Integrators who build small welding cells need an arm that welds steel frames and brackets all day beside an operator's table. We are a specialist maker and sell through these integrators, who install and service the arm with ordinary tools. It is a six-axis arc welding robot arm, supplied with its stand, wire feeder, torch and a support for the supply hoses. It is a middle-priced product: cost counts, but a stopped cell costs the user more.

It works in spatter, fume and grinding dust, at 0 to 40 °C. Torch cable and feeder wear out and must be exchanged without opening the arm. If the control fails, none of the three main axes may run on far past its range. A light collision of the torch must stop the arm without losing the tool point.

The drives stand in our existing 200 V three-phase cabinet, which reaches the arm by one power cable and one signal cable. Existing tables set the arm's foot 500 mm above the floor.

We have machining, welding and assembly shops, and buy from foundries, forges, sheet-metal and press shops, gear cutters, moulders, platers and electronics firms.

| Target | Value |
|---|---|
| Yearly volume | 1,000 |
| Payload, torch included | 6 kg, centred up to 80 mm beyond the flange and 100 mm off its axis |
| Reach, turret axis to wrist centre | 1,437 mm |
| Speed, axes 1 to 3 / 4 and 5 / 6 | 225 / 425 / 629 °/s |
| Repeatability | ±0.1 mm |
| Turret travel / wrist bend with torch | at least 300° / 200° |
| Tool flange | ISO 9409-1-40-4-M6 |
| Welding | 350 A, 1.2 mm wire |
| Stand on the floor | within 500 × 500 mm |
| Mass of everything supplied | at most 300 kg |

# The design

**What the brief loads**

1. **Wrist.** The load's centre lies 86 + 80 = 166 mm from the bend axis and 100 mm to one side, so 194 mm away: 6 × 9.81 × 0.194 = 11.4 N m on roll and bend. About the flange axis it is 6 × 9.81 × 0.1 = 5.9 N m.
2. **Floor.** Axis 2 peaks at 1,029 N m. The accelerating arm adds an estimated 0.8 kN of side force at 845 mm. Together that is about 1.7 kN m; I design for 2 kN m.

**Layout**

3. **Links.** 130 mm of shoulder offset, a 595 mm lower arm, and a forearm of 690 mm with a 178 mm elbow offset reach 130 + 595 + √(690² + 178²) = 1,437.6 mm.
4. **Lower arm on one side.** A fork would need a second shoulder bearing and would enclose the harness. The reducer's own main bearings carry the overhung arm, and its outer side stays open for cables.
5. **Torch cable outside.** The cable is 26 mm thick and the flange bore is 17 mm. Passing it inside would enlarge the bearings of roll axis and flange, and a cable change would open the arm. Instead it arches from a feeder on the elbow through a saddle on a support rod. Hoses and wire conduit hang from a spring balancer on a separate post.
6. **Wrist motors in the forearm.** A motor is 92 mm long and the wrist body 75 mm across. The motors therefore sit 257 and 298 mm behind the bend axis and drive by toothed belts.

**Drives**

7. Axis 1 must let the harness through its centre, so its motor stands beside the axis and drives a hollow cycloidal reducer through 18 and 67 teeth. Axes 2 and 3 use cycloidal reducers, 4 and 5 hollow strain wave gears. Axis 6 runs through the bend gear to three spur gears and a hypoid pair, which leaves the flange hollow.

Rated torque is motor torque × ratio × 0.75 (0.6 through the hypoid), or the reducer's limit if lower. The motors give about 3.8, 1.9 and 0.32 N m.

| Axis | Holds, N m | Motor, ratio | Rated / peak, N m |
|---|---|---|---|
| 1 | motion only | 1.2 kW, 121 | 345 / 1,040 |
| 2 | 375, estimate to be tested | 1.2 kW, 141 | 404 / 1,029 |
| 3 | about 125 | 600 W, 126 | 180 / 540 |
| 4 | 11.4, plus about 2 for the wrist | 100 W, 73.5 | 17 / 52 |
| 5 | 11.4, plus about 2 | 100 W, 75 | 16 / 34 |
| 6 | 5.9 | 100 W, 50 | 9 / 24 |

Axis 3 holds an estimated 10 kg at 0.45 m and 4 kg at 0.7 m, plus the payload at 0.713 + 0.194 = 0.907 m. The fastest motor turns at 425/6 × 75 = 5,300 rev/min, so top speed decides the motor type as much as torque.

**Structure**

8. **Iron inboard, aluminium outboard.** Base and turret are cast iron and the lower arm ductile iron: they are near the shoulder and must be stiff. Elbow housing, neck, forearm and wrist body are A356, because their weight loads axes 2 and 3.
9. **Sand casting.** At 1,000 a year it needs only patterns, where die casting needs costly tools for these large, thick bodies. It asks for 1.2° of draft, machining stock and cores that can be supported. The lower arm is an open channel and needs no core.
10. **Stand.** A 250 × 250 × 8 mm tube stands between a 440 mm floor plate and a 290 mm top plate. The top plate's four pads are faced after welding, so weld distortion does not tilt the arm. Four M16 bolts on a 246 mm square share 2 kN m at about 4 kN each for a pair, or 6 kN on one when the arm tips over a corner.

**Running past the range**

11. **Axis 1** has a 16 mm pin that meets a groove's end about 1° past ±170°. It bends over a free 35 mm and is then replaced. At 750 MPa its whole section yields at 16³/6 × 750 = 512 N m, so the blow stays at 512/0.035 = 15 kN. A full-speed run-in bends it some 35°, which lets the turret on about 9° more.
12. **Axis 2** meets a rubber buffer behind, or the turret in front. At 126 mm its peak presses with 8.2 kN; whether buffer, boss and turret bear that and a run-in must be worked out before release. **Axis 3** has a 14 mm pin in a urethane sleeve.

**Cables through turning joints**

13. The harness rises through a 38 mm bore on axis 1, loops outside the shoulder, runs in the arm's channel and crosses axis 3 in a 23 mm conduit. Wires lie loose in grease and twist singly. Axis 1 twists 171° over 300 mm, or 570°/m, against 600 allowed. Axis 4 twists 190° over 214 mm, or 890°/m, against 1,000.
14. A junction board in the elbow separates the main harness from the small motors' leads. These end in plugs, so a small motor is changed without cutting wires.

**Keeping the tool point**

15. The torch sits in a shock sensor that tilts 3° and stops the arm. Adapter, bracket and holder are pinned with a hole and a slot, so a replacement returns to the same place. The feeder is live at welding potential and stands on an insulating foot.

**Making**

- Sand cast and milled: base, turret, lower arm, elbow housing, neck, forearm, wrist body, two covers.
- Laser cut, some folded: lids, brackets, motor plates, lug.
- Sawn or laser cut, then welded: stand, post, harness guard.
- Turned: shafts, flange, pins and gears; the gears are hobbed and case hardened.
- Milled from block: torch adapter, bracket, holder, roll motor bridge.
- Bought: motors, reducers, hypoid pair, bearings, belts, seals, torch body, feeder, balancer.

**Assembly and service**

1. Weld the stand, machine its pads, paint it and bolt on the base.
2. Fit reducer 1, centre gear, turret and motor 1.
3. Fit reducer 2, motor 2, harness guard and lower arm.
4. Build the elbow with drives 3 and 4 and join it to the arm. Draw in the tested harness from the base and close its clips at mid travel.
5. Fit roll shaft and neck, draw in the wrist harness, then fit forearm and motors 5 and 6.
6. Shim the hypoid mesh on the bench; mount wrist, pulleys and belts.
7. Grease, close the covers, add feeder and torch, and set zero at the notches.

Grease nipples, vents and drains are reached from outside. Screws, fittings and greasing need only hex keys, spanners and a grease gun; the wrist's bearing plug and lock nut take a pin and a hook spanner, and pressed or bonded parts, such as the stop pins, a press or heat. Torch cable and feeder come off without opening the arm.

**Check against the brief**

| Target | Verdict |
|---|---|
| 1,000 a year, middle price | processes suit the volume; not costed |
| 6 kg payload | holding torques of axes 3 to 6 within the drives' ratings by calculation; axis 2 isn't shown, with 375 of 404 N m on an estimate: its masses must be summed, and the drive enlarged if they ask more; axis 2 and the hypoid pair to be tested |
| Reach | met, 1,437 mm |
| Speeds | to be tested; motors must reach 5,300 rev/min |
| ±0.1 mm | to be tested |
| Turret travel / bend | met, 340° / about 228°; cable life at full twist and clearance to the hose post to be tested. At one end of the travel the forearm of a partly stretched arm touches the post, 117 mm from its midplane against 97 mm of cover and 21 mm of post, so the post must move first |
| Tool flange | met, four M6 on a 40 mm circle, 25 mm pilot |
| 350 A, 1.2 mm wire | torch, neck and cable plug are rated for it; feeder and heating to be tested |
| Stand | met, 440 × 440 mm; the hose post's own 220 mm foot stands outside, which the buyer must be asked to allow |
| 300 kg | 260 kg estimated; to be weighed |
| Foot height, cabinet connections | met, 500 mm and two sockets |
| Overrun, collision, spatter, 0 to 40 °C | provided for, with axis 2's stop still to be worked out; to be tested |
| Fume, grinding dust | not shown; the lids' sealing must be specified |
| Cable and feeder exchange | met |

Still open:

- The hypoid pair is the least certain part: 9 N m at 21.25 mm radius is 424 N on a 5.5 mm face, and the 24 N m peak 1,130 N. Its maker must confirm it.
- The torch boot meets the forearm about 12° before the upper end of the bend range, so the controller's limit is set with the tool.
- Brakes 4 to 6 hold through belts; a broken belt releases its axis. The hot torch can then swing down on someone's hand, so the arm has a service pose in which the torch already hangs at its lowest. With the flange facing straight down, wrist and torch, an estimated 3.3 kg, have their centre about 50 mm ahead of the bend axis and 120 mm below it, and would swing back by about 23°. The torch cable's weight adds a few degrees, so the pose bends axis 5 back by 25°, with axes 4 and 6 at zero and the forearm near level. The angle is to be tested with the cable on, and another tool needs its own. A broken roll belt can still swing the torch sideways: beam, cover and bend drive lie to one side of the roll axis, an estimated 0.16 kg m against 0.31 kg m hanging below it, which would come to rest about 27° aside. Whether the reducer's friction holds this is to be tested; until then the manual warns of it. The manual forbids hands under the torch in any other pose. That leaves the hazard: axes 4 to 6 need a brake or catch behind the belts, which isn't in the model yet. Axis 4 has no hard stop, so a control fault can overtwist its wires; one must be added.
- With the wrist jammed, axis 3's peak puts 540/0.69 × 0.51 = 400 N m on the roll bearing, which bears 258. Axis 1 can put on still more, sideways. The controller must limit both torques.
- The land behind the axis 1 stop needs inspection after a crash.

design.py (build123d, millimetres) builds the pieces and their assembly, and ends with product, the parts list, where each made piece names the folder of its shop programs. Its other words: bodies: what moves as one, the first standing still; joins: how the copies of a body hold; joints: a tree, each at 0 in the pose drawn; couples: gears, screws, belts and cables; cables: drawn only; order: each copy with the way it comes from, and how far; show: about six seconds of the product at work; stands: false if it is held, hung or bolted down; mounted: what a wall, door or bench holds; yearly: how many are made in a year; spec: the ratings, loads, sizes and flows of such a product; drives: what moves each axis; tools: tool points with their payload; harnesses: wires and cables with their ends, holds and runs, cut to length. Part 1 of 6:

FILE: design.py
"""Six-axis arc welding robot, 6 kg at 1,437 mm, with pedestal, wire feeder, torch and balancer post."""
from collections import namedtuple
from functools import cache
from math import acos, asin, atan2, copysign, cos, degrees, dist, hypot, pi, radians, sin, sqrt, tan

from build123d import *


# ---------------------------------------------------------------- axes
PEDESTAL_H = 500
SHOULDER_OUT, SHOULDER_UP = 130, 345
ARM_L = 595
ROLL_UP = 178
FOREARM_L = 690
FLANGE_DOWN = 86
LEAN, RISE = 53.5, 4.5  # lower arm behind the vertical, forearm above the level
TORCH_AT, TORCH_TILT = (-114, -138), 6
FEEDER_AT, FEEDER_TILT = (20, 215, 30), 24
POST_AT = (-50, 960)
DRAFT = tan(radians(1.2))

# In the frames of the arms X runs to the rear, Y up, and Z along the hinge toward the motors.
FOOT = Pos(0, 0, PEDESTAL_H)
SHOULDER = FOOT * Pos(0, -SHOULDER_OUT, SHOULDER_UP) * Location(Plane.YZ)
ARM = SHOULDER * Rot(0, 0, -LEAN)
ARM_TOP = ARM * Pos(0, ARM_L)
ELBOW = ARM_TOP * Rot(0, 0, LEAN - RISE)
ROLL = ELBOW * Pos(0, ROLL_UP)
NOSE = ROLL * Pos(-FOREARM_L, 0)
WRIST = NOSE * Rot(0, 0, RISE)
TORCH_SEAT = Pos(*TORCH_AT) * Rot(0, 0, TORCH_TILT)
TORCH = WRIST * TORCH_SEAT
FEEDER_SEAT = Pos(*FEEDER_AT) * Rot(0, 0, -FEEDER_TILT)
FEEDER = ELBOW * FEEDER_SEAT
POST = Pos(*POST_AT)

# ---------------------------------------------------------------- sketches and features
# A feature lies along an axis, from one level to another; (u, v) are the two other coordinates in the order x, y, z.
CENTRE = ((0, 0),)
PITCH = {3: 0.5, 4: 0.7, 5: 0.8, 6: 1, 8: 1.25, 10: 1.5, 16: 2}
CLEARANCE = {3: 3.4, 4: 4.5, 5: 5.5, 6: 6.6, 8: 9, 10: 11, 16: 18}
COUNTERBORE = {3: 6.5, 4: 8, 5: 10, 6: 11, 8: 15, 10: 18, 16: 34}
CAP_HEAD = {3: (5.5, 2.5), 4: (7, 3), 5: (8.5, 4), 6: (10, 5), 8: (13, 6), 10: (16, 8)}  # head, key
BUTTON_HEAD = {3: (5.7, 2), 4: (7.6, 2.5), 5: (9.5, 3), 6: (10.5, 4)}
LEAD_IN, NOTCH = 0.5, (3, 5)
EDGE_BREAK = 0.4  # cut edges that a hand meets are broken by a chamfer mill, or by tumbling
DOWEL_FLOAT, SLOT_PLAY = 0.5, 0.02  # the room of a dowel in its slot: each way along it, and across
Cut = namedtuple("Cut", "name kind axis start end size at more", defaults=(CENTRE, 0))
Screws = namedtuple("Screws", "d length axis head joint at standard", defaults=("ISO4762",))
Round = namedtuple("Round", "axis outside inside", defaults=((),))  # (radius, level[, chamfer]) by rising level
Fold = namedtuple("Fold", "t radius angle k left right")  # the bend lies on the flat's x axis


def point(axis, w, u=0, v=0):
    return Vector(*{"X": (w, u, v), "Y": (u, w, v), "Z": (u, v, w)}[axis])


def level(axis, w):
    return {"X": Plane.YZ.offset(w), "Y": Plane.XZ.offset(-w), "Z": Plane.XY.offset(w)}[axis]


def circle_of(pcd, count, first=0, about=(0, 0), without=()):
    turns = [radians(first + 360 * k / count) for k in range(count) if k not in without]
    return tuple((about[0] + pcd / 2 * cos(t), about[1] + pcd / 2 * sin(t)) for t in turns)


def grid(us, vs):
    return tuple((u, v) for u in us for v in vs)


def shifted(points, du, dv):
    return tuple((p[0] + du, p[1] + dv, *p[2:]) for p in points)


def rect(u0, v0, u1, v1, r=0):
    return ((u0, v0, r), (u1, v0, r), (u1, v1, r), (u0, v1, r))


def square(side, r=0, about=(0, 0)):
    return shifted(rect(-side / 2, -side / 2, side / 2, side / 2, r), *about)


def outline(corners, inset=0):
    """A sketch through (u, v, corner radius), drawn in all round by inset."""
    spots = [Vector(c[0], c[1]) for c in corners]
    hand = copysign(1, sum(a.cross(b).Z for a, b in zip(spots, spots[1:] + spots[:1])))
    bends = []
    for k, (p, corner) in enumerate(zip(spots, corners)):
        a, b = (p - spots[k - 1]).normalized(), (spots[(k + 1) % len(spots)] - p).normalized()
        turn = atan2(a.cross(b).Z, a.dot(b))
        p += Vector(-a.Y - b.Y, a.X + b.X) * (hand * inset / (1 + a.dot(b)))
        r = max(corner[2] - inset * copysign(1, turn * hand), 1) if len(corner) > 2 and corner[2] else 0
        run = r * tan(abs(turn) / 2)
        bends.append((p - a * run, p + (b - a).normalized() * (r / cos(turn / 2) - r), p + b * run) if r else (p,))
    edges = []
    for k, bend in enumerate(bends):
        following = (k + 1) % len(bends)
        if (bends[following][0] - bend[-1]).dot(spots[following] - spots[k]) <= 0:
            raise ValueError(f"the radii at {corners[k]} and {corners[following]} run into each other")
        edges += [Edge.make_three_point_arc(*bend)] if len(bend) > 1 else []
        edges.append(Edge.make_line(bend[-1], bends[following][0]))
    return Face(Wire(edges))


def prism(corners, axis, start, end, inset=0):
    return Solid.extrude(level(axis, start) * outline(corners, inset), point(axis, end - start))


def lofted(axis, *sections):
    """Straight from section to section, each (corners, level, inset)."""
    return Solid.make_loft([(level(axis, w) * outline(c, inset)).outer_wire() for c, w, inset in sections], ruled=True)


def softened(solid, axis, radius, *levels):
    """Rounds the edges that lie in these levels."""
    along = lambda p: p.dot(point(axis, 1))
    return solid.fillet(radius, [e for e in solid.edges() for w in levels if all(abs(along(e @ t) - w) < 1e-3 for t in (0, 0.5, 1))])


def drafted(corners, axis, start, end, edge=0, inset=0, slope=DRAFT):
    """A pad or pocket that narrows from start to end, with its far edge rounded."""
    solid = lofted(axis, (corners, start, inset), (corners, end, inset + abs(end - start) * slope))
    return softened(solid, axis, edge, end) if edge else solid


def revolved(profile, axis="Z", at=(0, 0)):
    """A body of revolution through (radius, level, corner radius)."""
    origin, along, across = point(axis, 0, *at), point(axis, 1), point(axis, 0, -1, 0)
    return Solid.revolve(Plane(origin, across, across.cross(along)) * outline(profile), 360, Axis(origin, along))


def rod(d, axis, start, end, at=(0, 0), end_d=None):
    plane = Plane(point(axis, start, *at), z_dir=point(axis, end - start))
    return Solid.make_cone(d / 2, end_d / 2, abs(end - start), plane) if end_d else Solid.make_cylinder(d / 2, abs(end - start), plane)


def boss(d, axis, start, end, at=(0, 0)):
    return rod(d + 2 * DRAFT * abs(end - start), axis, start, end, at, d)


def roofed(solid, axis, start, end):
    """Trims the ends of a body that lies in the parting z = 0, so that they have draft both ways."""
    lean = copysign(100 * DRAFT, end - start)
    return solid & prism(((start, 0), (start + lean, -100), (end - lean, -100), (end, 0), (end - lean, 100), (start + lean, 100)), "Y" if axis == "X" else "X", -300, 300)


def ring(bore, d, axis, start, end, at=(0, 0)):
    return revolved(rect(bore / 2, start, d / 2, end), axis, at)


def hexagon(flats):
    return circle_of(flats / cos(pi / 6), 6)


def chamfered(side, inner=False):
    """One side of a turned profile, with its chamfers laid out as points."""
    beyond = 1000 if inner else 0
    spots = [Vector(beyond, side[0][1]), *(Vector(p[0], p[1]) for p in side), Vector(beyond, side[-1][1])]
    out = []
    for before, p, after, given in zip(spots, spots[1:], spots[2:], side):
        out += [p + (q - p).normalized() * given[2] for q in (before, after)] if len(given) > 2 else [p]
    return [(p.X, p.Y) for p in out]


def turned(shape):
    outside = chamfered(shape.outside)
    inside = chamfered(shape.inside, True) if shape.inside else [(0, outside[0][1]), (0, outside[-1][1])]
    return revolved(outside + inside[::-1], shape.axis)


def machine(cuts):
    """Cuts faces, pockets, spigots, bores, seats and holes in the part that is being built.
    more: the cored size of a bore or seat, the size cleared round a spigot, the pitch of a thread."""
    tools = []
    for cut in cuts:
        lead = cut.start + copysign(LEAD_IN, cut.end - cut.start)
        if cut.kind in ("face", "channel", "pocket", "slit"):
            tools += [prism(shifted(cut.size, *p), cut.axis, cut.start, cut.end) for p in cut.at]
        elif cut.kind == "spigot":
            r, out = cut.size / 2, cut.more / 2
            tools += [revolved(((r - LEAD_IN, cut.start), (r, lead), (r, cut.end), (out, cut.end), (out, cut.start)), cut.axis, p) for p in cut.at]
        elif cut.kind == "seat":
            r = cut.size / 2
            tools += [revolved(((0, cut.start), (r + LEAD_IN, cut.start), (r, lead), (r, cut.end), (0, cut.end)), cut.axis, p) for p in cut.at]
        elif cut.kind == "slot":  # from the first place to the second
            a, b = (Vector(*p) for p in cut.at)
            half = (b - a).normalized().rotate(Axis.Z, 90) * cut.size / 2
            flanks = prism([(p.X, p.Y) for p in (a - half, b - half, b + half, a + half)], cut.axis, cut.start, cut.end)
            tools.append(flanks + [rod(cut.size, cut.axis, cut.start, cut.end, p) for p in cut.at])
        elif cut.kind == "grooves":
            toothed = Solid.extrude(level(cut.axis, cut.start) * pulley_outline(len(cut.at)), point(cut.axis, cut.end - cut.start))
            tools.append(rod(2 * tip_radius(len(cut.at)) + 2, cut.axis, cut.start, cut.end) - toothed)
        else:
            tools += [rod(cut.size, cut.axis, cut.start, cut.end, p) for p in cut.at]
    if tools:
        add(tools, mode=Mode.SUBTRACT)


def inward(screws):
    return copysign(1, screws.joint - screws.head)


def clearance(name, screws, sunk_from=None, to=None):
    """The holes that these screws pass, counterbored from a level."""
    end = screws.joint if to is None else to
    holes = [Cut(name + " holes", "drill", screws.axis, screws.head, end, CLEARANCE[screws.d], screws.at)]
    return holes if sunk_from is None else [Cut(name + " counterbores", "bore", screws.axis, sunk_from, screws.head, COUNTERBORE[screws.d], screws.at), *holes]


def tapped(name, screws, to=None):
    end = screws.head + inward(screws) * (screws.length + 1.5 * PITCH[screws.d]) if to is None else to
    return Cut(name + " threads", "tap", screws.axis, screws.joint, end, screws.d, screws.at, PITCH[screws.d])


def hole_and_slot(name, axis, start, end, d, places):
    """For two dowels: the hole locates, and the slot, which points at it, sets the angle and takes up the scatter of their distance."""
    a, b = (Vector(*p) for p in places)
    ends = [b + (b - a).normalized() * side * DOWEL_FLOAT for side in (-1, 1)]
    return [Cut(name + " hole", "ream", axis, start, end, d, places[:1]), Cut(name + " slot", "slot", axis, start, end, d + SLOT_PLAY, [(p.X, p.Y) for p in ends])]


def zero_notch(axis, start, way, place):
    """Two of these, one on each link, stand in line where an axis is mastered."""
    return Cut("zero notch", "plunge", axis, start, start + way * NOTCH[1], NOTCH[0], (place,))


def moved(screws, du, dv, axis=None):
    return screws._replace(at=shifted(screws.at, du, dv), axis=axis or screws.axis)


def blank(corners, *holes):
    """A sheet's outline with holes, each (diameter, places)."""
    with BuildSketch() as flat:
        add(outline(corners))
        for d, places in holes:
            with Locations(*places):
                Circle(d / 2, mode=Mode.SUBTRACT)
    return flat.sketch.face()


def plate(flat, thickness):
    with BuildPart() as sheet:
        extrude(flat, thickness, dir=(0, 0, 1))
    return sheet.part


def allowance(fold):
    return radians(abs(fold.angle)) * (fold.radius + fold.k * fold.t)


def folded(flat, fold):
    """The flat's +y side stays; its -y side is folded up."""
    half, sheet = allowance(fold) / 2, plate(flat, fold.t)
    hinge = Axis((0, half, fold.t + fold.radius), (-1, 0, 0))
    section = level("Y", half) * outline(rect(fold.left, 0, fold.right, fold.t))
    web = sheet & prism(rect(-500, half, 500, 500), "Z", -1, 20)
    flange = (Pos(0, 2 * half) * (sheet & prism(rect(-500, -500, 500, -half), "Z", -1, 20))).rotate(hinge, fold.angle)
    with BuildPart() as bent:
        add(web)
        revolve(section, hinge, fold.angle)
        add(flange)
    return bent.part


def gear_outline(module, teeth, backlash):
    """Involute teeth of 20 degrees, one of them on the x axis."""
    pitch_r = module * teeth / 2
    base_r, tip_r, root_r = pitch_r * cos(radians(20)), pitch_r + module, pitch_r - 1.25 * module
    involute = lambda r: tan(acos(base_r / r)) - acos(base_r / r)
    half = lambda r: (pi * module / 2 - backlash) / (2 * pitch_r) + involute(pitch_r) - involute(max(r, base_r))
    polar = lambda r, t: Vector(r * cos(t), r * sin(t))
    low = max(base_r, root_r)
    radii, edges = [low + (tip_r - low) * f for f in (0, 0.15, 0.4, 0.7, 1)], []
    for k in range(teeth):
        t, step = 2 * pi * k / teeth, 2 * pi / teeth
        for side in (-1, 1):
            edges.append(Edge.make_spline([polar(r, t + side * half(r)) for r in radii]))
            if root_r < low:
                edges.append(Edge.make_line(polar(root_r, t + side * half(low)), polar(low, t + side * half(low))))
        edges.append(Edge.make_three_point_arc(polar(tip_r, t - half(tip_r)), polar(tip_r, t), polar(tip_r, t + half(tip_r))))
        edges.append(Edge.make_three_point_arc(polar(root_r, t + half(low)), polar(root_r, t + step / 2), polar(root_r, t + step - half(low))))
    return Face(Wire.combine(edges)[0])


# ---------------------------------------------------------------- standard parts and bought units
@cache
def make_screw(standard, d, length):
    with BuildPart() as screw:
        add(rod(d, "Z", -length, 0))
        if standard == "ISO4017":
            extrude(outline(hexagon(1.5 * d)), 0.625 * d)
        elif standard == "ISO4026":
            add(prism(hexagon(d / 2), "Z", 0, -0.4 * length), mode=Mode.SUBTRACT)
        elif standard == "ISO7380":
            head, key = BUTTON_HEAD[d]
            add(revolved(((0, 0), (head / 2, 0), (head / 2, 0.1 * d), (0.3 * head, 0.55 * d, 0.4 * d), (0, 0.55 * d))))
            add(prism(hexagon(key), "Z", 0.1 * d, d), mode=Mode.SUBTRACT)
        else:
            head, key = CAP_HEAD[d]
            add(turned(Round("Z", ((head / 2, 0), (head / 2, d, d / 10)))))
            add(prism(hexagon(key), "Z", 0.45 * d, d), mode=Mode.SUBTRACT)
    return screw.part


@cache
def make_ring(bore, d, width):
    with BuildPart() as plain:
        add(ring(bore, d, "Z", 0, width))
    return plain.part


def make_inner_ring(bore, d, width):
    return make_ring(bore, bore + 0.32 * (d - bore), width)


def make_outer_ring(bore, d, width):
    return make_ring(bore + 0.32 * (d - bore) + 0.1, d, width)


def make_lip_seal(shaft, d, width):
    r, out, skin = shaft / 2, d / 2, width / 5
    with BuildPart() as seal:
        add(revolved(((r + 0.5, 0), (out, 0), (out, width), (out - skin, width), (out - skin, skin), (r + 0.5 + skin, skin), (r + skin, 0.8 * width), (r - 0.1, 0.7 * width))))
    return seal.part


def make_o_ring(bore, cord):
    with BuildPart() as o_ring:
        Torus((bore + cord) / 2, cord / 2)
    return o_ring.part


@cache
def make_dowel(d, length):
    with BuildPart() as dowel:
        add(turned(Round("Z", ((d / 2, 0, d / 10), (d / 2, length, d / 10)))))
    return dowel.part


@cache
def make_standoff(d, flats, length, stud):
    """A hexagon spacer on z = 0: tapped at both ends, or with a stud below."""
    with BuildPart() as standoff:
        extrude(outline(hexagon(flats)), length)
        add(rod(d, "Z", length, max(length - 2.5 * d, 0.5)), mode=Mode.SUBTRACT)
        add(rod(d, "Z", 0, -stud if stud else 2.5 * d), mode=Mode.ADD if stud else Mode.SUBTRACT)
    return standoff.part


@cache
def make_grease_nipple():
    with BuildPart() as nipple:
        add(revolved(((0, -5), (3, -5), (3, 1), (2.3, 4), (2.3, 6.5), (3.6, 8.5, 1.5), (1.8, 11), (0, 11))))
        extrude(outline(hexagon(7)), 3)
    return nipple.part


CLIP_TAB, CLIP_BAND, CLIP_W = 1.6, 1.5, 12


def clip_eye(d):
    """Where a P-clip holds its cable, from the foot of its screw; the cable runs along y."""
    return Vector(d / 2 + 8, 0, d / 2 + CLIP_BAND)


@cache
def make_p_clip(d):
    eye = clip_eye(d)
    with BuildPart() as clip:
        add(rod(d + 2 * CLIP_BAND - 0.2, "Y", -CLIP_W / 2, CLIP_W / 2, (eye.X, eye.Z)))
        extrude(outline(((-6, -CLIP_W / 2, 4), (eye.X, -CLIP_W / 2), (eye.X, CLIP_W / 2), (-6, CLIP_W / 2, 4))), CLIP_TAB)
        add([rod(d, "Y", -CLIP_W, CLIP_W, (eye.X, eye.Z)), rod(5.3, "Z", 0, CLIP_TAB)], mode=Mode.SUBTRACT)
    return clip.part


def make_threaded_fitting(thread, reach, flats, d, length, bore=0):
    """A gland, socket or coupling: thread below z = 0, hexagon and barrel above."""
    with BuildPart() as fitting:
        add(turned(Round("Z", ((thread / 2, -reach, 0.8), (thread / 2, 1), (d / 2, 1), (d / 2, length, 1)))))
        extrude(outline(hexagon(flats)), 5)
        if bore:
            Hole(bore / 2)
    return fitting.part


# Servo motors: the flange lies on z = 0 and the shaft points up; brake and encoder follow the stator, to these lengths.
Servo = namedtuple("Servo", "side flange pilot pcd hole shaft reach stator brake length cap")
LARGE_SERVO = Servo(90, 12, 80, 100, 6.6, 16, 35, 110, 126, 156, 64)  # 1.2 kW
ELBOW_SERVO = Servo(60, 7, 50, 70, 5.5, 14, 30, 72, 100, 122, 54)  # 600 W
SMALL_SERVO = Servo(38, 6, 30, 45, 3, 8, 23, 50, 74, 92, 30)  # 100 W
KEY_W, KEY_OUT, KEY_L = 5, 2, 20
SHAFT_SHOULDER, PILOT_L = 6, 3
PILOT_CORD, PILOT_RECESS = 1.5, (2.1, 1.2)  # the O-ring that a motor's flange squeezes round its pilot
SMALL_SOCKETS = ((-8, 6, -88), (-8, -7, -88))  # a small motor's power and encoder sockets lie in a step of its cap


def servo_holes(servo, about=(0, 0)):
    return circle_of(servo.pcd, 4, 45, about)


def motor_seat(name, servo, axis, face, at=CENTRE, cored=0):
    return [Cut(name + " seat", "seat", axis, face, face - PILOT_L - 0.5, servo.pilot, at, cored),
            Cut(name + " O-ring recess", "bore", axis, face, face - PILOT_RECESS[1], servo.pilot + 2 * PILOT_RECESS[0], at, servo.pilot)]


def servo_section(servo):
    """A square with its corners drawn in, so that a key reaches the flange screws."""
    if servo is SMALL_SERVO:
        return square(servo.side, 4)
    a, b = servo.side / 2 - 1.5, servo.pcd / 2 * cos(pi / 4) - servo.hole + 0.5
    quarter = ((a, b, 1.5), (b, b, 4), (b, a, 1.5))
    return tuple((u * cos(t) - v * sin(t), u * sin(t) + v * cos(t), r) for t in (0, pi / 2, pi, 1.5 * pi) for u, v, r in quarter)


def power_mouth(servo):
    return (23, -servo.side / 2 - 11, -servo.stator - 2) if servo is LARGE_SERVO else (17, -servo.side / 2 - 11, 2 - servo.brake)


def encoder_mouth(servo):
    return (0 if servo is LARGE_SERVO else -6, -servo.side / 2 - 7, -servo.brake - 8)


@cache
def make_servo_stator(servo):
    with BuildPart() as stator:
        add(prism(square(servo.side, servo.side / 12), "Z", 0, -servo.flange))
        add(prism(servo_section(servo), "Z", -servo.flange, -servo.stator))
        add(turned(Round("Z", ((servo.pilot / 2 - 0.02, 0), (servo.pilot / 2 - 0.02, PILOT_L, 0.3)))))
        if servo is LARGE_SERVO:
            with Locations((0, 0, -(servo.flange + servo.stator) / 2)), PolarLocations(servo.side / 2, 4), GridLocations(0, 38, 1, 2), GridLocations(0, 5, 1, 3):
                Box(7, 2.5, servo.stator - servo.flange - 8, mode=Mode.SUBTRACT)  # cooling ribs
        add([rod(servo.hole, "Z", 0, -servo.flange, p) for p in servo_holes(servo)], mode=Mode.SUBTRACT)
        add([rod(servo.shaft + 4.1, "Z", 3, -servo.stator), rod(servo.side / 2 + 1, "Z", -servo.flange - 3, 7 - servo.stator)], mode=Mode.SUBTRACT)
    return stator.part


@cache
def make_servo_rotor(servo):
    with BuildPart() as rotor:
        add(turned(Round("Z", ((servo.shaft / 2, 0), (servo.shaft / 2, servo.reach, 0.5)))))
        add(rod(servo.shaft + 4, "Z", SHAFT_SHOULDER, -servo.brake - 6))
        add(rod(servo.side / 2, "Z", -servo.flange - 3.1, 7.1 - servo.stator))
        if servo is SMALL_SERVO:
            add(prism(rect(3.5, -4, 5, 4), "Z", SHAFT_SHOULDER + 1, servo.reach), mode=Mode.SUBTRACT)  # flat for a set screw
        else:
            add(prism(rect(0, -KEY_W / 2, servo.shaft / 2 + KEY_OUT, KEY_W / 2), "Z", SHAFT_SHOULDER + 2, SHAFT_SHOULDER + 2 + KEY_L))
    return rotor.part


@cache
def make_servo_brake(servo):
    with BuildPart() as brake:
        add(prism(servo_section(servo), "Z", -servo.stator, -servo.brake, 0.3))
        if servo is not SMALL_SERVO:
            x, y, z = power_mouth(servo)
            add(prism(rect(x - 11, y - 11, x + 11, y + 11, 6), "Z", z, z - 14))  # power socket
            add(prism(rect(x - 9, y, x + 3, y + 16), "Z", z, -servo.brake))
        add(rod(servo.shaft + 4.1, "Z", -servo.stator, -servo.brake), mode=Mode.SUBTRACT)
    return brake.part


@cache
def make_servo_encoder(servo):
    r = servo.cap / 2
    with BuildPart() as encoder:
        add(revolved(((0, -servo.brake), (r + 1, -servo.brake), (r, -servo.length, 3), (0, -servo.length))))
        if servo is LARGE_SERVO:
            add(revolved(((0, -servo.brake), (r + 8, -servo.brake), (r + 8, -servo.brake - 4, 1), (0, -servo.brake - 4))))  # the cap's flange, and its screws
            add([Pos(*p, -servo.brake - 4) * Rot(180, 0, 0) * make_screw("ISO4762", 3, 3) for p in circle_of(servo.cap + 9, 4, 45)])
        if servo is SMALL_SERVO:
            x, _, z = SMALL_SOCKETS[0]
            add(prism(rect(-servo.cap, -r, x, r), "Z", z + 5, -servo.length), mode=Mode.SUBTRACT)
            add(prism(rect(x, -12.5, 0, 12.5), "Z", z + 5, -servo.length))
        else:
            x, y, z = encoder_mouth(servo)
            add(prism(rect(x - 11, y - 8, x + 11, 0, 3), "Z", z, 1 - servo.length))  # encoder socket
        add(rod(servo.shaft + 4.1, "Z", -servo.brake, -servo.brake - 7), mode=Mode.SUBTRACT)
    return encoder.part


# Toothed belts of 3 mm pitch, 6 wide
BELT_PITCH, BELT_W, BELT_CORD, BELT_BACK = 3, 6, 0.38, 0.8
GROOVE_D, GROOVE_ENTRY = 2, 0.3  # HTD 3M: a round groove 1.3 deep for a tooth of 1.2, with rounded entries
PULLEY_FACE, PULLEY_HUB = 7, 8
BELT_LINE = SHAFT_SHOULDER + PULLEY_HUB + 1 + PULLEY_FACE / 2  # from a small motor's flange
# The wrist's long belts run between flanges at the driven end too: stock steel rings on turned steps, which are staked flush into their countersinks
PULLEY_FLANGE_T, PULLEY_FLARE, PULLEY_STAKE = 0.5, 0.3, 0.3


def pitch_radius(teeth):
    return teeth * BELT_PITCH / (2 * pi)


def tip_radius(teeth):
    return round(pitch_radius(teeth) - BELT_CORD, 2)


def grooves(teeth, axis, start, end):
    return Cut("belt grooves", "grooves", axis, start, end, GROOVE_D, circle_of(2 * (tip_radius(teeth) - GROOVE_ENTRY), teeth))


def pulley_teeth(teeth):
    """For each tooth, the centres of the groove before it, of its two rounded edges and of the groove after it."""
    r = tip_radius(teeth) - GROOVE_ENTRY
    edge, step = 2 * degrees(asin((GROOVE_D / 2 + GROOVE_ENTRY) / (2 * r))), 360 / teeth
    return [[Vector(*p) for p in row] for row in zip(*(circle_of(2 * r, teeth, first) for first in (0, edge, step - edge, step)))]


def pulley_outline(teeth):
    beside = lambda centre, direction, r=GROOVE_ENTRY: centre + direction.normalized() * r
    rows, edges = pulley_teeth(teeth), []
    for (before, a, b, groove), (_, following, *_) in zip(rows, rows[1:] + rows[:1]):
        arcs = [(beside(c, hollow - c), beside(c, (hollow - c).normalized() + c.normalized()), beside(c, c)) for c, hollow in ((a, before), (b, groove))]
        arcs.append((beside(a, a), (a + b).normalized() * tip_radius(teeth), beside(b, b)))
        arcs.append((beside(b, groove - b), beside(groove, -groove, GROOVE_D / 2), beside(following, groove - following)))
        edges += [Edge.make_three_point_arc(*arc) for arc in arcs]
    return Face(Wire.combine(edges)[0])


@cache
def make_flanged_pulley(teeth, bore, hub):
    """The hub's end lies on z = 0; its set screw points along x."""
    r, top = tip_radius(teeth), hub + 1 + PULLEY_FACE
    with BuildPart() as pulley:
        add(rod(2 * r, "Z", hub + 1, top))
        machine([grooves(teeth, "Z", top, hub + 1)])
        add([rod(2 * r + 3.5, "Z", hub, hub + 1), rod(2 * r + 3.5, "Z", top, top + 1), rod(2 * bore, "Z", 0, hub)])
        Hole(bore / 2)
        add(rod(3, "X", 0, bore, (0, hub / 2)), mode=Mode.SUBTRACT)
    return pulley.part


def flange_seats(belt_z):
    return [Location(Plane((0, 0, belt_z + side * PULLEY_FACE / 2), (1, 0, 0), (0, 0, side))) for side in (1, -1)]


def stepped_rim(teeth, flange, belt_z):
    """The turned outside of a pulley's teeth, with a step for a flange on either side."""
    step, tip, low, high = (flange[0] - FIT) / 2, tip_radius(teeth), belt_z - PULLEY_FACE / 2, belt_z + PULLEY_FACE / 2
    return ((step, low - PULLEY_FLANGE_T), (step, low), (tip, low), (tip, high), (step, high), (step, high + PULLEY_FLANGE_T))


def staked(pulley_blank, flange, belt_z):
    step, lip = (flange[0] - FIT) / 2, PULLEY_STAKE + FIT / 2
    with BuildPart() as pulley:
        add(pulley_blank)
        with Locations(flange_seats(belt_z)):
            add(revolved(((step, PULLEY_FLANGE_T - lip), (step + lip, PULLEY_FLANGE_T), (step, PULLEY_FLANGE_T))))
    return pulley.part


@cache
def make_pulley_flange(bore, flat_d, d):
    """It lies on z = 0; its rim flares away from the belt."""
    t = PULLEY_FLANGE_T
    with BuildPart() as flange:
        add(revolved(((bore / 2, 0), (flat_d / 2, 0), (d / 2, PULLEY_FLARE), (d / 2, PULLEY_FLARE + t), (flat_d / 2, t), (bore / 2 + PULLEY_STAKE, t), (bore / 2, t - PULLEY_STAKE))))
    return flange.part


def belt_length(teeth_1, teeth_2, span):
    r1, r2 = pitch_radius(teeth_1), pitch_radius(teeth_2)
    lean = asin((r1 - r2) / span)
    return 2 * span * cos(lean) + r1 * (pi + 2 * lean) + r2 * (pi - 2 * lean)


def make_belt(teeth_1, teeth_2, span):
    """Round a pulley at the origin and one at x = span; the teeth are drawn on the free runs"""
    r1, r2 = pitch_radius(teeth_1), pitch_radius(teeth_2)
    lean = asin((r1 - r2) / span)
    run = span * cos(lean)
    spot = lambda s, h, side: Vector((r1 + h) * sin(lean) + s * cos(lean), side * ((r1 + h) * cos(lean) - s * sin(lean)))

    def loop(h, teeth):
        line = [(0, h), *((s + ds, h - dh) for s in teeth for ds, dh in ((-0.9, 0), (0, 1.1), (0.9, 0))), (run, h)]
        edges = [Edge.make_line(spot(*a, side), spot(*b, side)) for side in (1, -1) for a, b in zip(line, line[1:])]
        edges.append(Edge.make_three_point_arc(spot(0, h, 1), (-r1 - h, 0), spot(0, h, -1)))
        edges.append(Edge.make_three_point_arc(spot(run, h, 1), (span + r2 + h, 0), spot(run, h, -1)))
        return Wire.combine(edges)[0]

    with BuildPart() as belt:
        extrude(Face(loop(BELT_BACK, ()), [loop(0.01 - BELT_CORD, range(9, int(run) - 8, BELT_PITCH))]), BELT_W / 2, both=True)
    return belt.part


# Cycloidal reducers. Levels run along the joint's axis from the input side to the carrier's face.
Cycloidal = namedtuple("Cycloidal", "flange_d body_d carrier_d input_d top flange_top flange_low low face")
REDUCER_1 = Cycloidal(222, 182, 150, 89, 146, 132, 112, 84, 76)  # hollow, 490 N m
REDUCER_2 = Cycloidal(159, 130, 110, 29, -37, -50, -68, -90, -98)  # 412 N m
REDUCER_3 = Cycloidal(133, 110, 92, 25, -23, -45, -63, -78, -86)  # 245 N m
FIT = 0.06  # play of a pilot, taken off the shaft
BOND = 0.03  # play of a bearing's outer ring, or a pin, that is set in retaining compound
O_CORD, O_GROOVE = 2, (1.6, 2.7)


def o_ring_level(unit):
    return unit.flange_top + 5


def make_reducer_case(unit, cuts):
    r, z = unit.body_d / 2 - FIT / 2, o_ring_level(unit)
    outside = ((r, unit.low, 1), (r, unit.flange_low), (unit.flange_d / 2, unit.flange_low, 0.5), (unit.flange_d / 2, unit.flange_top, 0.5), (r, unit.flange_top), (r, unit.top, 1))
    with BuildPart() as case:
        add(turned(Round("Z", outside, ((unit.carrier_d / 2 + 0.05, unit.low), (unit.carrier_d / 2 + 0.05, unit.top)))))
        add(rod(unit.carrier_d + 8.1, "Z", unit.flange_low, unit.flange_top), mode=Mode.SUBTRACT)  # race of the main bearings
        add(ring(2 * (r - O_GROOVE[0]), 2 * r + 1, "Z", z - O_GROOVE[1] / 2, z + O_GROOVE[1] / 2), mode=Mode.SUBTRACT)
        machine(cuts)
    return case.part


def make_reducer_carrier(unit, cuts):
    r = unit.carrier_d / 2 - FIT / 2
    with BuildPart() as carrier:
        add(turned(Round("Z", ((r, unit.face, 0.5), (r, unit.top - 1, 0.5)))))
        add(rod(unit.carrier_d + 8, "Z", unit.flange_low + 0.05, unit.flange_top - 0.05))
        machine(cuts)
    return carrier.part


def input_room(unit):
    return Cut("input gear room", "bore", "Z", unit.top, unit.face + 6, unit.input_d)


def grease_way(unit, place):
    return Cut("grease way", "drill", "Z", unit.top, unit.face, 6, (place,))


def make_input_gear(unit, servo, seat):
    """Comes with the reducer; keyed on the motor's shaft, in the motor's frame."""
    with BuildPart() as gear:
        add(turned(Round("Z", ((unit.input_d / 2 - 0.5, SHAFT_SHOULDER, 0.5), (unit.input_d / 2 - 0.5, seat - unit.face - 8, 1)))))
        add(rod(servo.shaft, "Z", 0, servo.reach + 1), mode=Mode.SUBTRACT)
        add(prism(rect(0, -KEY_W / 2, servo.shaft / 2 + KEY_OUT + 0.3, KEY_W / 2), "Z", 0, servo.reach), mode=Mode.SUBTRACT)
        add(rod(4, "Y", 0, unit.input_d, (0, GEAR_SET_AT)), mode=Mode.SUBTRACT)
    return gear.part


GEAR_SET_AT = 14  # set screws of the input gears and the pinion, from the motor's flange

# ---------------------------------------------------------------- pedestal
FOOT_SIDE, FOOT_T, FOOT_HOLES, FOOT_PADS = 290, 22, grid((-123, 123), (-123, 123)), grid((-116, 116), (-116, 116))
PLATE_T, FLOOR_SIDE = 20, 440
ANCHOR_HOLES = Cut("anchor holes", "drill", "Z", PLATE_T, 0, 22, grid((-185, 185), (-185, 185)))
COLUMN_SIDE, COLUMN_WALL, COLUMN_R = 250, 8, 16
# The top plate is faced after welding, which leaves four pads; it is so thick that the bolt holes end above the column's weld
TOP_PLATE, TOP_T, TOP_PAD, TOP_RELIEF = 30, 28, 59, 4
COLUMN_H = PEDESTAL_H - PLATE_T - TOP_T
GUSSET_T = 10
FOOT_SEAT, FOOT_WASHER = 20, (17, 30, 3)
FOOT_BOLTS = Screws(16, 40, "Z", FOOT_SEAT + FOOT_WASHER[2], 0, FOOT_HOLES, "ISO4017")
FOOT_DOWELS, FOOT_DOWEL = ((-100, -130), (100, 130)), (10, 20)
TOP_FIELD = FOOT_SIDE / 2 - TOP_PAD
TOP_DRAINS = Cut("drain holes", "drill", "Z", TOP_PLATE, 0, CLEARANCE[6], circle_of(204, 4))
PEDESTAL_TOP_CUTS = [
    *(Cut("relief", "channel", "Z", TOP_PLATE, TOP_T - TOP_RELIEF, rect(-u, -v, u, v)) for u, v in ((TOP_FIELD, FOOT_SIDE / 2 + 1), (FOOT_SIDE / 2 + 1, TOP_FIELD))),
    Cut("pads", "face", "Z", TOP_PLATE, TOP_T, rect(-31, -32, 31, 32), FOOT_PADS),
    Cut("foot bolt threads", "tap", "Z", TOP_T, TOP_T - 20.5, FOOT_BOLTS.d, FOOT_HOLES, PITCH[FOOT_BOLTS.d]),
    Cut("dowel holes", "ream", "Z", TOP_T, TOP_T - FOOT_DOWEL[1] / 2, FOOT_DOWEL[0], FOOT_DOWELS),
]


def floor_plate_flat():
    return blank(square(FLOOR_SIDE, 20), (160, CENTRE))


def pedestal_top_flat():
    return blank(square(FOOT_SIDE, 12), (60, CENTRE))


def gusset_flat():
    return blank(((10, 0), (85, 0), (85, 15, 3), (15, 150, 3), (0, 150), (0, 10)))


def make_floor_plate():
    with BuildPart() as floor_plate:
        extrude(floor_plate_flat(), PLATE_T)
        machine([ANCHOR_HOLES])
    return floor_plate.part


def make_gusset():
    return plate(gusset_flat(), GUSSET_T)


def make_pedestal_top():
    with BuildPart() as top:
        extrude(pedestal_top_flat(), TOP_PLATE)
        machine([TOP_DRAINS, *PEDESTAL_TOP_CUTS])
    return top.part


def make_pedestal_column():
    with BuildPart() as column:
        with BuildSketch():
            RectangleRounded(COLUMN_SIDE, COLUMN_SIDE, COLUMN_R)
            RectangleRounded(COLUMN_SIDE - 2 * COLUMN_WALL, COLUMN_SIDE - 2 * COLUMN_WALL, COLUMN_R - COLUMN_WALL, mode=Mode.SUBTRACT)
        extrude(amount=COLUMN_H)
    return column.part


# ---------------------------------------------------------------- base and axis 1
DRUM_R, DRUM_H, BASE_PARTING = 141, 149, 3
DECK_LOW, DECK_TOP = 58, 79
BOX_HALF, BOX_END, BOX_TOP = 88, 296, 118  # connector box
HATCH = rect(-62, 158, 62, BOX_END - 20, 8)
BOX_ROOM = rect(-69, 16, 69, 106, 8)
BASE_WELL = ((-72, -72, 70), (72, -72, 70), (72, 34, 70), (36, 122, 12), (-36, 122, 12), (-72, 34, 70))
TUBE_D, TUBE_BORE, TUBE_FLANGE, TUBE_SEAT, TUBE_TOP = 45, 38, 76, 66, 188
CARRIER_1_SCREWS = Screws(10, 70, "Z", 132, REDUCER_1.face, circle_of(118, 9, 30))
TUBE_SCREWS = Screws(4, 12, "Z", TUBE_SEAT + 5, TUBE_SEAT, circle_of(62, 3, 30))
CONNECTOR_T, LID_T = 6, 2
CONNECTOR_SCREWS = Screws(5, 12, "Y", BOX_END + CONNECTOR_T, BOX_END, grid((-79, 79), (20, 62, 104)))
HATCH_SCREWS = Screws(4, 8, "Z", BOX_TOP + LID_T, BOX_TOP, grid((-70, 70), (156, BOX_END - 18)), "ISO7380")
BATTERY_BOARD_AT, BATTERY_BOARD, BATTERY_HOLES = (0, BOX_END - 56), (112, 66), grid((-46, 46), (-21, 21))
CELL_HOLDER_HOLES = ((23.2, 14), (-23.3, 26))
BOARD_T, SPACER, BATTERY_PADS = 1.6, (3, 5.5, 6, 6), 20
BATTERY_POSTS = shifted(BATTERY_HOLES, *BATTERY_BOARD_AT)
BATTERY_SCREWS = Screws(3, 6, "Z", BATTERY_PADS + SPACER[2] + BOARD_T, BATTERY_PADS + SPACER[2], BATTERY_POSTS)
TRUNK_D, BRANCH_D, LEADS_D = 15, 13, 6  # the harness below the turret, along the arm, and in the forearm
BASE_CLIP_AT, BASE_CLIP_Z = (clip_eye(TRUNK_D).X, 178), 28  # under the hatch, where a driver reaches it
# A degree past the range of axis 1 a tough pin meets the end of a groove. It stands free for 35 in a relief of the turret, where it takes up
# the 320 J of a run-in at full speed by bending some 35 degrees at 510 N m, and is then replaced. That limits the blow to 15 kN, which the castings bear:
# the land between the groove's ends is 22.6 thick with rounded roots, and the socket is 50 deep, in the solid foot of the upright
STOP_R, STOP_D, STOP_LEVER, STOP_SOCKET = 123, 16, 35, 50
STOP_TURN, STOP_SWING, STOP_RELIEF_SWING = -110, 170.5, 12.5
STOP_GROOVE_W, STOP_GROOVE_DEPTH, STOP_ROOT_R = 18, 10, 5
STOP_AT, STOP_MOUTH = circle_of(2 * STOP_R, 1, STOP_TURN), DRUM_H + STOP_LEVER
STOP_PIN_SHAPE = Round("Z", ((STOP_D / 2, DRUM_H - STOP_GROOVE_DEPTH + 2, 2.5), (STOP_D / 2, STOP_MOUTH + STOP_SOCKET, 1)))
DRAIN_1, DRAIN_1_Z, DRAIN_1_D, DRAIN_1_END = (-45, 10), 67, 8.5, -43  # old grease leaves reducer 1 below, through the drum's side
BASE_DRAIN_PLUG = Screws(10, 10, "X", 2 - DRUM_R, 3 - DRUM_R, ((DRAIN_1[1], DRAIN_1_Z),), "ISO4026")
POWER_SOCKET_AT, SIGNAL_SOCKET_AT = (16, 72), (-57, 72)
POWER_SOCKET_SCREWS = Screws(4, 10, "Y", BOX_END + CONNECTOR_T + 4, BOX_END + CONNECTOR_T, shifted(grid((-51.5, 51.5), (-16, 16)), *POWER_SOCKET_AT))
SIGNAL_SOCKET_SCREWS = Screws(3, 8, "Y", BOX_END + CONNECTOR_T + 3, BOX_END + CONNECTOR_T, shifted(grid((-12.5, 12.5), (-12.5, 12.5)), *SIGNAL_SOCKET_AT))
EARTH_WASHER, TERMINAL_T = (5.3, 10, 0.6), 0.8
EARTH_SCREW = Screws(5, 8, "Y", BOX_END - TERMINAL_T - EARTH_WASHER[2], BOX_END, ((-46, 34),))  # on a lock washer and a ring terminal
BASE_EARTH_SCREW = Screws(5, 10, "Z", BASE_CLIP_Z + TERMINAL_T + EARTH_WASHER[2], BASE_CLIP_Z, ((44, 178),))  # on a bare pad of the casting
BASE_CUTS = [
    Cut("foot pads", "face", "Z", -3, 0, square(60), FOOT_PADS),
    Cut("datum edge", "pocket", "Z", 0, FOOT_T + 2, rect(-170, -40, 1 - FOOT_SIDE / 2, 40, 11)),
    Cut("foot bolt holes", "drill", "Z", 0, FOOT_T, CLEARANCE[16], FOOT_HOLES),
    Cut("dowel holes", "drill", "Z", 0, 11, FOOT_DOWEL[0] + 0.2, FOOT_DOWELS),
    Cut("rim", "bore", "Z", DRUM_H + 3, DRUM_H, 2 * DRUM_R + 2, more=232),
    Cut("hatch face", "pocket", "Z", BOX_TOP + 3, BOX_TOP, rect(-92, 146, 92, BOX_END + 12, 11)),
    Cut("deck", "bore", "Z", DECK_TOP + 3, DECK_TOP, 186),
    Cut("carrier seat", "seat", "Z", DECK_TOP, REDUCER_1.face, REDUCER_1.carrier_d),
    Cut("tube flange seat", "seat", "Z", REDUCER_1.face, TUBE_SEAT, TUBE_FLANGE),
    Cut("cable way", "bore", "Z", TUBE_SEAT, DECK_LOW - 1, 48),
    Cut("foot bolt spot faces", "bore", "Z", FOOT_T + 1, FOOT_SEAT, COUNTERBORE[16], FOOT_HOLES),
    tapped("carrier screw", CARRIER_1_SCREWS, DECK_LOW),
    tapped("tube screw", TUBE_SCREWS, DECK_LOW),
    tapped("hatch screw", HATCH_SCREWS),
    Cut("board pads", "bore", "Z", BATTERY_PADS + 3, BATTERY_PADS, 16, BATTERY_POSTS),
    Cut("board spacer threads", "tap", "Z", BATTERY_PADS, BATTERY_PADS - 7, 3, BATTERY_POSTS, PITCH[3]),
    Cut("clip and earth pads", "bore", "Z", BASE_CLIP_Z + 3, BASE_CLIP_Z, 26, (BASE_CLIP_AT, (0, BASE_CLIP_AT[1]), *BASE_EARTH_SCREW.at)),
    Cut("clip and earth threads", "tap", "Z", BASE_CLIP_Z, BASE_CLIP_Z - 10, 5, (BASE_CLIP_AT, *BASE_EARTH_SCREW.at), PITCH[5]),
    Cut("drain", "drill", "Z", REDUCER_1.face, DRAIN_1_Z, 6, (DRAIN_1,)),
    zero_notch("Z", DRUM_H, -1, (2.5 - DRUM_R, 0)),
    Cut("connector face", "face", "Y", BOX_END + 5, BOX_END, rect(-92, 0, 92, 124)),
    tapped("connector plate screw", CONNECTOR_SCREWS),
    Cut("drain way", "drill", "X", -DRUM_R, DRAIN_1_END, DRAIN_1_D, BASE_DRAIN_PLUG.at),
    Cut("drain thread", "thread", "X", -DRUM_R, 15 - DRUM_R, BASE_DRAIN_PLUG.d, BASE_DRAIN_PLUG.at, PITCH[BASE_DRAIN_PLUG.d]),
]
CONNECTOR_CUTS = [Cut(f"M{s.d} threads", "tap", "Z", CONNECTOR_T, 0, s.d, s.at, PITCH[s.d]) for s in (POWER_SOCKET_SCREWS, SIGNAL_SOCKET_SCREWS, EARTH_SCREW)]


@cache
def base_skin():
    with BuildPart() as skin:
        add(drafted(square(FOOT_SIDE, 22), "Z", BASE_PARTING, FOOT_T, 3))
        add([drafted(square(54, 20, p), "Z", BASE_PARTING, -2.5) for p in FOOT_PADS])
        top = DRUM_H + 2.5
        cove = ((DRUM_R + 2.5, 10), (DRUM_R + 2.2, FOOT_T - 1), (DRUM_R - 0.3, FOOT_T + 2.5, 9))  # blends the drum into the foot
        add(revolved(((0, 10), *cove, (DRUM_R - 2.6, top), (116, top), (114, DECK_TOP - 1, 6), (92, DECK_TOP - 1, 3), (89, DECK_TOP + 2.5), (0, DECK_TOP + 2.5))))
        add(drafted(rect(-BOX_HALF, 60, BOX_HALF, BOX_END + 4.5, 6), "Z", BASE_PARTING, BOX_TOP + 2.5, 4) - rod(250, "Z", 12, DRUM_H))
    return skin.part


@cache
def base_room():
    """The cored way from the sockets to the space under the deck"""
    with BuildPart() as room:
        add(drafted(BASE_WELL, "Z", BASE_PARTING - 1, DECK_LOW, 6))
        add(prism(BOX_ROOM, "Y", 140, BOX_END + 8))
        add(prism(rect(-30, 17, 30, DECK_LOW - 1, 8), "Y", 70, 145))
        add(prism(HATCH, "Z", 100, BOX_TOP + 4))
        add([drafted(shifted(rect(-22, -8, 8, 8, 5), *BASE_CLIP_AT), "Z", 15, BASE_CLIP_Z + 2), boss(16, "Z", 15, BASE_CLIP_Z + 2, *BASE_EARTH_SCREW.at)], mode=Mode.SUBTRACT)
        add([boss(12, "Z", 15, BATTERY_PADS + 2, p) for p in BATTERY_POSTS], mode=Mode.SUBTRACT)
    return room.part


def stop_slot(name, start, end, swing, root_r=0):
    """A slot on the stop pin's circle, which reaches this many degrees to either side of the pin."""
    return Cut(name, "arc_slot", "Z", start, end, STOP_GROOVE_W, [circle_of(2 * STOP_R, 1, STOP_TURN + side * swing)[0] for side in (1, -1)], root_r)


def arc_slot(cut, *run_outs):
    with BuildPart() as slot:
        with BuildSketch(Plane.XY.offset(cut.start)):
            SlotArc(Edge.make_three_point_arc(cut.at[0], *STOP_AT, cut.at[1]), cut.size)
            for run_out in run_outs:
                add(outline(run_out.size))
        extrude(amount=abs(cut.end - cut.start), dir=(0, 0, cut.end - cut.start))
    return softened(slot.part.solid(), "Z", cut.more, cut.end) if cut.more else slot.part


def stop_run_out(side):
    """Each end of the groove runs out into the drum, so that the land has a flat face and no thin horn."""
    turn, half = Rot(0, 0, STOP_TURN + side * STOP_SWING), STOP_GROOVE_W / 2
    corners = rect(STOP_R - 20, -half - 1 - side, STOP_R + half, half + 1 - side, half)
    return STOP_GROOVE._replace(name="stop face", kind="pocket", size=[(*tuple((turn * Pos(u, v)).position)[:2], r) for u, v, r in corners], at=CENTRE)


STOP_GROOVE = stop_slot("stop groove", DRUM_H, DRUM_H - STOP_GROOVE_DEPTH, STOP_SWING, STOP_ROOT_R)
STOP_CUTS = [STOP_GROOVE, stop_run_out(1), stop_run_out(-1)]

def make_base():
    groove = arc_slot(*STOP_CUTS)
    with BuildPart() as base:
        add(base_skin())
        add(base_room(), mode=Mode.SUBTRACT)
        machine(BASE_CUTS)
        add(rod(DRAIN_1_D, "X", DRAIN_1_END, DRAIN_1_END + 2.4, *BASE_DRAIN_PLUG.at, end_d=0.5), mode=Mode.SUBTRACT)  # the drill's point
        add(groove, mode=Mode.SUBTRACT)
    return base.part


def connector_plate_flat():
    return (blank(rect(-86, 8, 86, 116, 6), (21, (SIGNAL_SOCKET_AT,)), (CLEARANCE[5], CONNECTOR_SCREWS.at)) - outline(shifted(rect(-43, -17.5, 43, 17.5, 3), *POWER_SOCKET_AT))).face()


def make_connector_plate():
    with BuildPart() as panel:
        extrude(connector_plate_flat(), CONNECTOR_T)
        machine(CONNECTOR_CUTS)
    return panel.part


def battery_hatch_flat():
    return blank(rect(-79, 148, 79, BOX_END - 10, 10), (CLEARANCE[4], HATCH_SCREWS.at))


def make_battery_hatch():
    return plate(battery_hatch_flat(), LID_T)


def board_flat(size, holes, *others):
    return blank(rect(-size[0] / 2, -size[1] / 2, size[0] / 2, size[1] / 2), (3.2, holes), *others)


def make_battery_board():
    return plate(board_flat(BATTERY_BOARD, BATTERY_HOLES, (2.6, CELL_HOLDER_HOLES)), BOARD_T)


def make_power_socket():
    """Bulkhead housing of size 16 B, holes 103 x 32, with a crimp insert: nine large contacts for the phases of motors 1 to 3, and 36 small ones."""
    with BuildPart() as socket:
        extrude(blank(rect(-56.5, -21.5, 56.5, 21.5, 4), (4.5, shifted(POWER_SOCKET_SCREWS.at, -POWER_SOCKET_AT[0], -POWER_SOCKET_AT[1]))), 4)
        add([prism(rect(-46.5, -21, 46.5, 21, 4), "Z", 4, 28), prism(rect(-42, -17, 42, 17, 3), "Z", 0, -10)])
        add(prism(rect(-43, -17.5, 43, 17.5, 2), "Z", 14, 28), mode=Mode.SUBTRACT)
        with Locations((-20, 0, 14)), GridLocations(12, 10, 3, 3):
            Cylinder(2, 16)
        with Locations((20, 0, 14)), GridLocations(6, 5, 6, 6):
            Cylinder(0.8, 16)
    return socket.part


def make_signal_socket():
    with BuildPart() as socket:
        extrude(blank(square(32, 3), (3.4, shifted(SIGNAL_SOCKET_SCREWS.at, -SIGNAL_SOCKET_AT[0], -SIGNAL_SOCKET_AT[1]))), 3)
        add([rod(23, "Z", 3, 21), rod(20, "Z", 0, -8)])
        add(rod(19, "Z", 9, 21), mode=Mode.SUBTRACT)
    return socket.part


HOLLOW_R, TUBE_COLLAR = 24, 82  # an O-ring on the tube's collar closes the reducer's bore
CABLE_TUBE = Round("Z", ((TUBE_FLANGE / 2 - FIT / 2, TUBE_SEAT, 0.5), (TUBE_FLANGE / 2 - FIT / 2, TUBE_SCREWS.head, 0.5), (HOLLOW_R - 0.15, TUBE_SCREWS.head), (HOLLOW_R - 0.15, TUBE_COLLAR, 0.3),
                         (TUBE_D / 2, TUBE_COLLAR), (TUBE_D / 2, TUBE_TOP, 1)),
                   ((TUBE_BORE / 2, TUBE_SEAT, 2.5), (TUBE_BORE / 2, TUBE_TOP, 1.5)))
CABLE_TUBE_CUTS = [Cut("screw holes", "drill", "Z", TUBE_SEAT, TUBE_SCREWS.head, CLEARANCE[4], TUBE_SCREWS.at)]
MODULE, PINION_TEETH, CENTRE_TEETH, BACKLASH = 2, 18, 67, 0.08
GEAR_LOW, GEAR_TOP, GEAR_ROOM_TOP, SLEEVE_D = 151, 165, 167, 88
CENTRE_BEARING, TUBE_SEAL, TUBE_SEAL_Z = (60, 78, 10), (TUBE_D, 62, 8), 178
MOTOR_1_AT, MOTOR_1_SEAT = (0, MODULE * (PINION_TEETH + CENTRE_TEETH) / 2), 189
GEAR_SCREWS = Screws(5, 16, "Z", GEAR_TOP - 5.5, GEAR_LOW + 2, circle_of(77, 6))
CENTRE_TIP, PINION_TIP = MODULE * (CENTRE_TEETH / 2 + 1), MODULE * (PINION_TEETH / 2 + 1)
CENTRE_GEAR = Round("Z", ((CENTRE_TIP, GEAR_LOW), (CENTRE_TIP, GEAR_TOP), (32.5, GEAR_TOP), (32.5, GEAR_ROOM_TOP), (CENTRE_BEARING[0] / 2 + 0.01, GEAR_ROOM_TOP), (CENTRE_BEARING[0] / 2 + 0.01, 176.5, 0.5)),
                    ((SLEEVE_D / 2, GEAR_LOW, 0.5), (SLEEVE_D / 2, GEAR_SCREWS.joint), (HOLLOW_R, GEAR_SCREWS.joint), (HOLLOW_R, 176.5, 0.5)))
CENTRE_GEAR_CUTS = clearance("screw", GEAR_SCREWS, GEAR_TOP)
PINION_FACE = (MOTOR_1_SEAT - GEAR_TOP - 1, MOTOR_1_SEAT - GEAR_LOW + 1)
PINION = Round("Z", ((14, SHAFT_SHOULDER, 0.5), (14, PINION_FACE[0]), (PINION_TIP, PINION_FACE[0]), (PINION_TIP, PINION_FACE[1])),
               ((LARGE_SERVO.shaft / 2, SHAFT_SHOULDER, 0.5), (LARGE_SERVO.shaft / 2, PINION_FACE[1], 0.5)))
PINION_KEYWAY = LARGE_SERVO.shaft / 2 + KEY_OUT + 0.3
PINION_CUTS = [Cut("set screw thread", "tap", "Y", 14, 7, 4, ((0, GEAR_SET_AT),), PITCH[4])]


def turned_piece(shape, cuts=()):
    with BuildPart() as piece:
        add(turned(shape))
        machine(cuts)
    return piece.part


def make_cable_tube():
    return turned_piece(CABLE_TUBE, CABLE_TUBE_CUTS)


def make_stop_pin():
    return turned_piece(STOP_PIN_SHAPE)


def tooth_gaps(teeth, start, end, module=MODULE, backlash=BACKLASH):
    return rod(module * (teeth + 4), "Z", start, end) - Solid.extrude(level("Z", start) * gear_outline(module, teeth, backlash), (0, 0, end - start))


def make_centre_gear():
    with BuildPart() as gear:
        add(turned(CENTRE_GEAR))
        machine(CENTRE_GEAR_CUTS)
        add(tooth_gaps(CENTRE_TEETH, GEAR_LOW - 1, GEAR_TOP + 1), mode=Mode.SUBTRACT)
    return gear.part


def make_pinion():
    with BuildPart() as pinion:
        add(turned(PINION))
        machine(PINION_CUTS)
        add(prism(rect(0, -KEY_W / 2, PINION_KEYWAY, KEY_W / 2), "Z", 0, PINION_FACE[1]), mode=Mode.SUBTRACT)
        add(tooth_gaps(PINION_TEETH, PINION_FACE[0] - 1, PINION_FACE[1] + 1), mode=Mode.SUBTRACT)
    return pinion.part


def make_reducer_1_input():
    with BuildPart() as sleeve:
        add(turned(Round("Z", ((31, 120), (31, 140), (SLEEVE_D / 2 - FIT / 2, 140), (SLEEVE_D / 2 - FIT / 2, GEAR_SCREWS.joint, 0.5)), ((HOLLOW_R, 120), (HOLLOW_R, GEAR_SCREWS.joint)))))
        machine([tapped("gear screw", GEAR_SCREWS)])
    return sleeve.part


CARRIER_1_CUTS = [*clearance("screw", CARRIER_1_SCREWS, REDUCER_1.top), Cut("input flange room", "bore", "Z", REDUCER_1.top, 139, REDUCER_1.input_d),
                  Cut("input bearing", "bore", "Z", 139, 119.9, 62.1), Cut("hollow", "seat", "Z", REDUCER_1.face, 120, 2 * HOLLOW_R), grease_way(REDUCER_1, DRAIN_1)]

# ---------------------------------------------------------------- turret and axis 2
TURRET_R, TURRET_LOW, TURRET_FLOOR = 142, 152, 191
RING_AT, RING_R, RING_NEAR, RING_FAR = (-SHOULDER_OUT, SHOULDER_UP), 86, -20, -76
MOTOR_2_SEAT = -24
UPRIGHT = ((-152, 176, 5), (-152, 206, 60), (-180, 272, 40), (-205, 330), (-70, 380), (-48, 306, 12), (16, 306, 12), (37, 186), (30, 176))
WINDOW = ((-12, 194, 4), (58, 194, 3), (58, 204, 5), (-12, 246, 6))
TURRET_CABLE_AT = (-88, 207)
TURRET_SCREWS = Screws(10, 60, "Z", 178, REDUCER_1.flange_top, tuple(circle_of(204, 24)[k] for k in (0, 2, 3, 9, 10, 12, 13, 19, 20, 22)))
MOTOR_1_SCREWS = Screws(6, 25, "Z", MOTOR_1_SEAT + LARGE_SERVO.flange, MOTOR_1_SEAT, servo_holes(LARGE_SERVO, MOTOR_1_AT))
MOTOR_2_SCREWS = Screws(6, 20, "Z", MOTOR_2_SEAT + LARGE_SERVO.flange, MOTOR_2_SEAT, servo_holes(LARGE_SERVO))
CASE_2_SCREWS = Screws(6, 30, "Z", REDUCER_2.flange_low, REDUCER_2.flange_top, circle_of(145, 12, 15))
LUG_X, LUG_T = 140, 10
LUG_SCREWS = Screws(8, 20, "X", LUG_X + LUG_T, LUG_X, ((-24, 201), (6, 201)))
SHELF_T = 5
SHELF_SCREWS = Screws(6, 16, "Z", MOTOR_1_SEAT + SHELF_T, MOTOR_1_SEAT, ((109, 66), (84, 96)))
TURRET_CLIP_AT = (-103, TURRET_CABLE_AT[0] + clip_eye(BRANCH_D).X)
# A steel guard on the turret closes the cable tube's mouth and encloses the loose wires. Its gland grips them 300 above their bend in the base,
# and is split, so that the harness is drawn in with its plugs on
GLAND_THREAD, GLAND_PITCH, GLAND_FLATS = 32, 1.5, 36
GUARD_D, GUARD_WALL, GUARD_L, GUARD_FLANGE_T = 38, 4, 142, 6
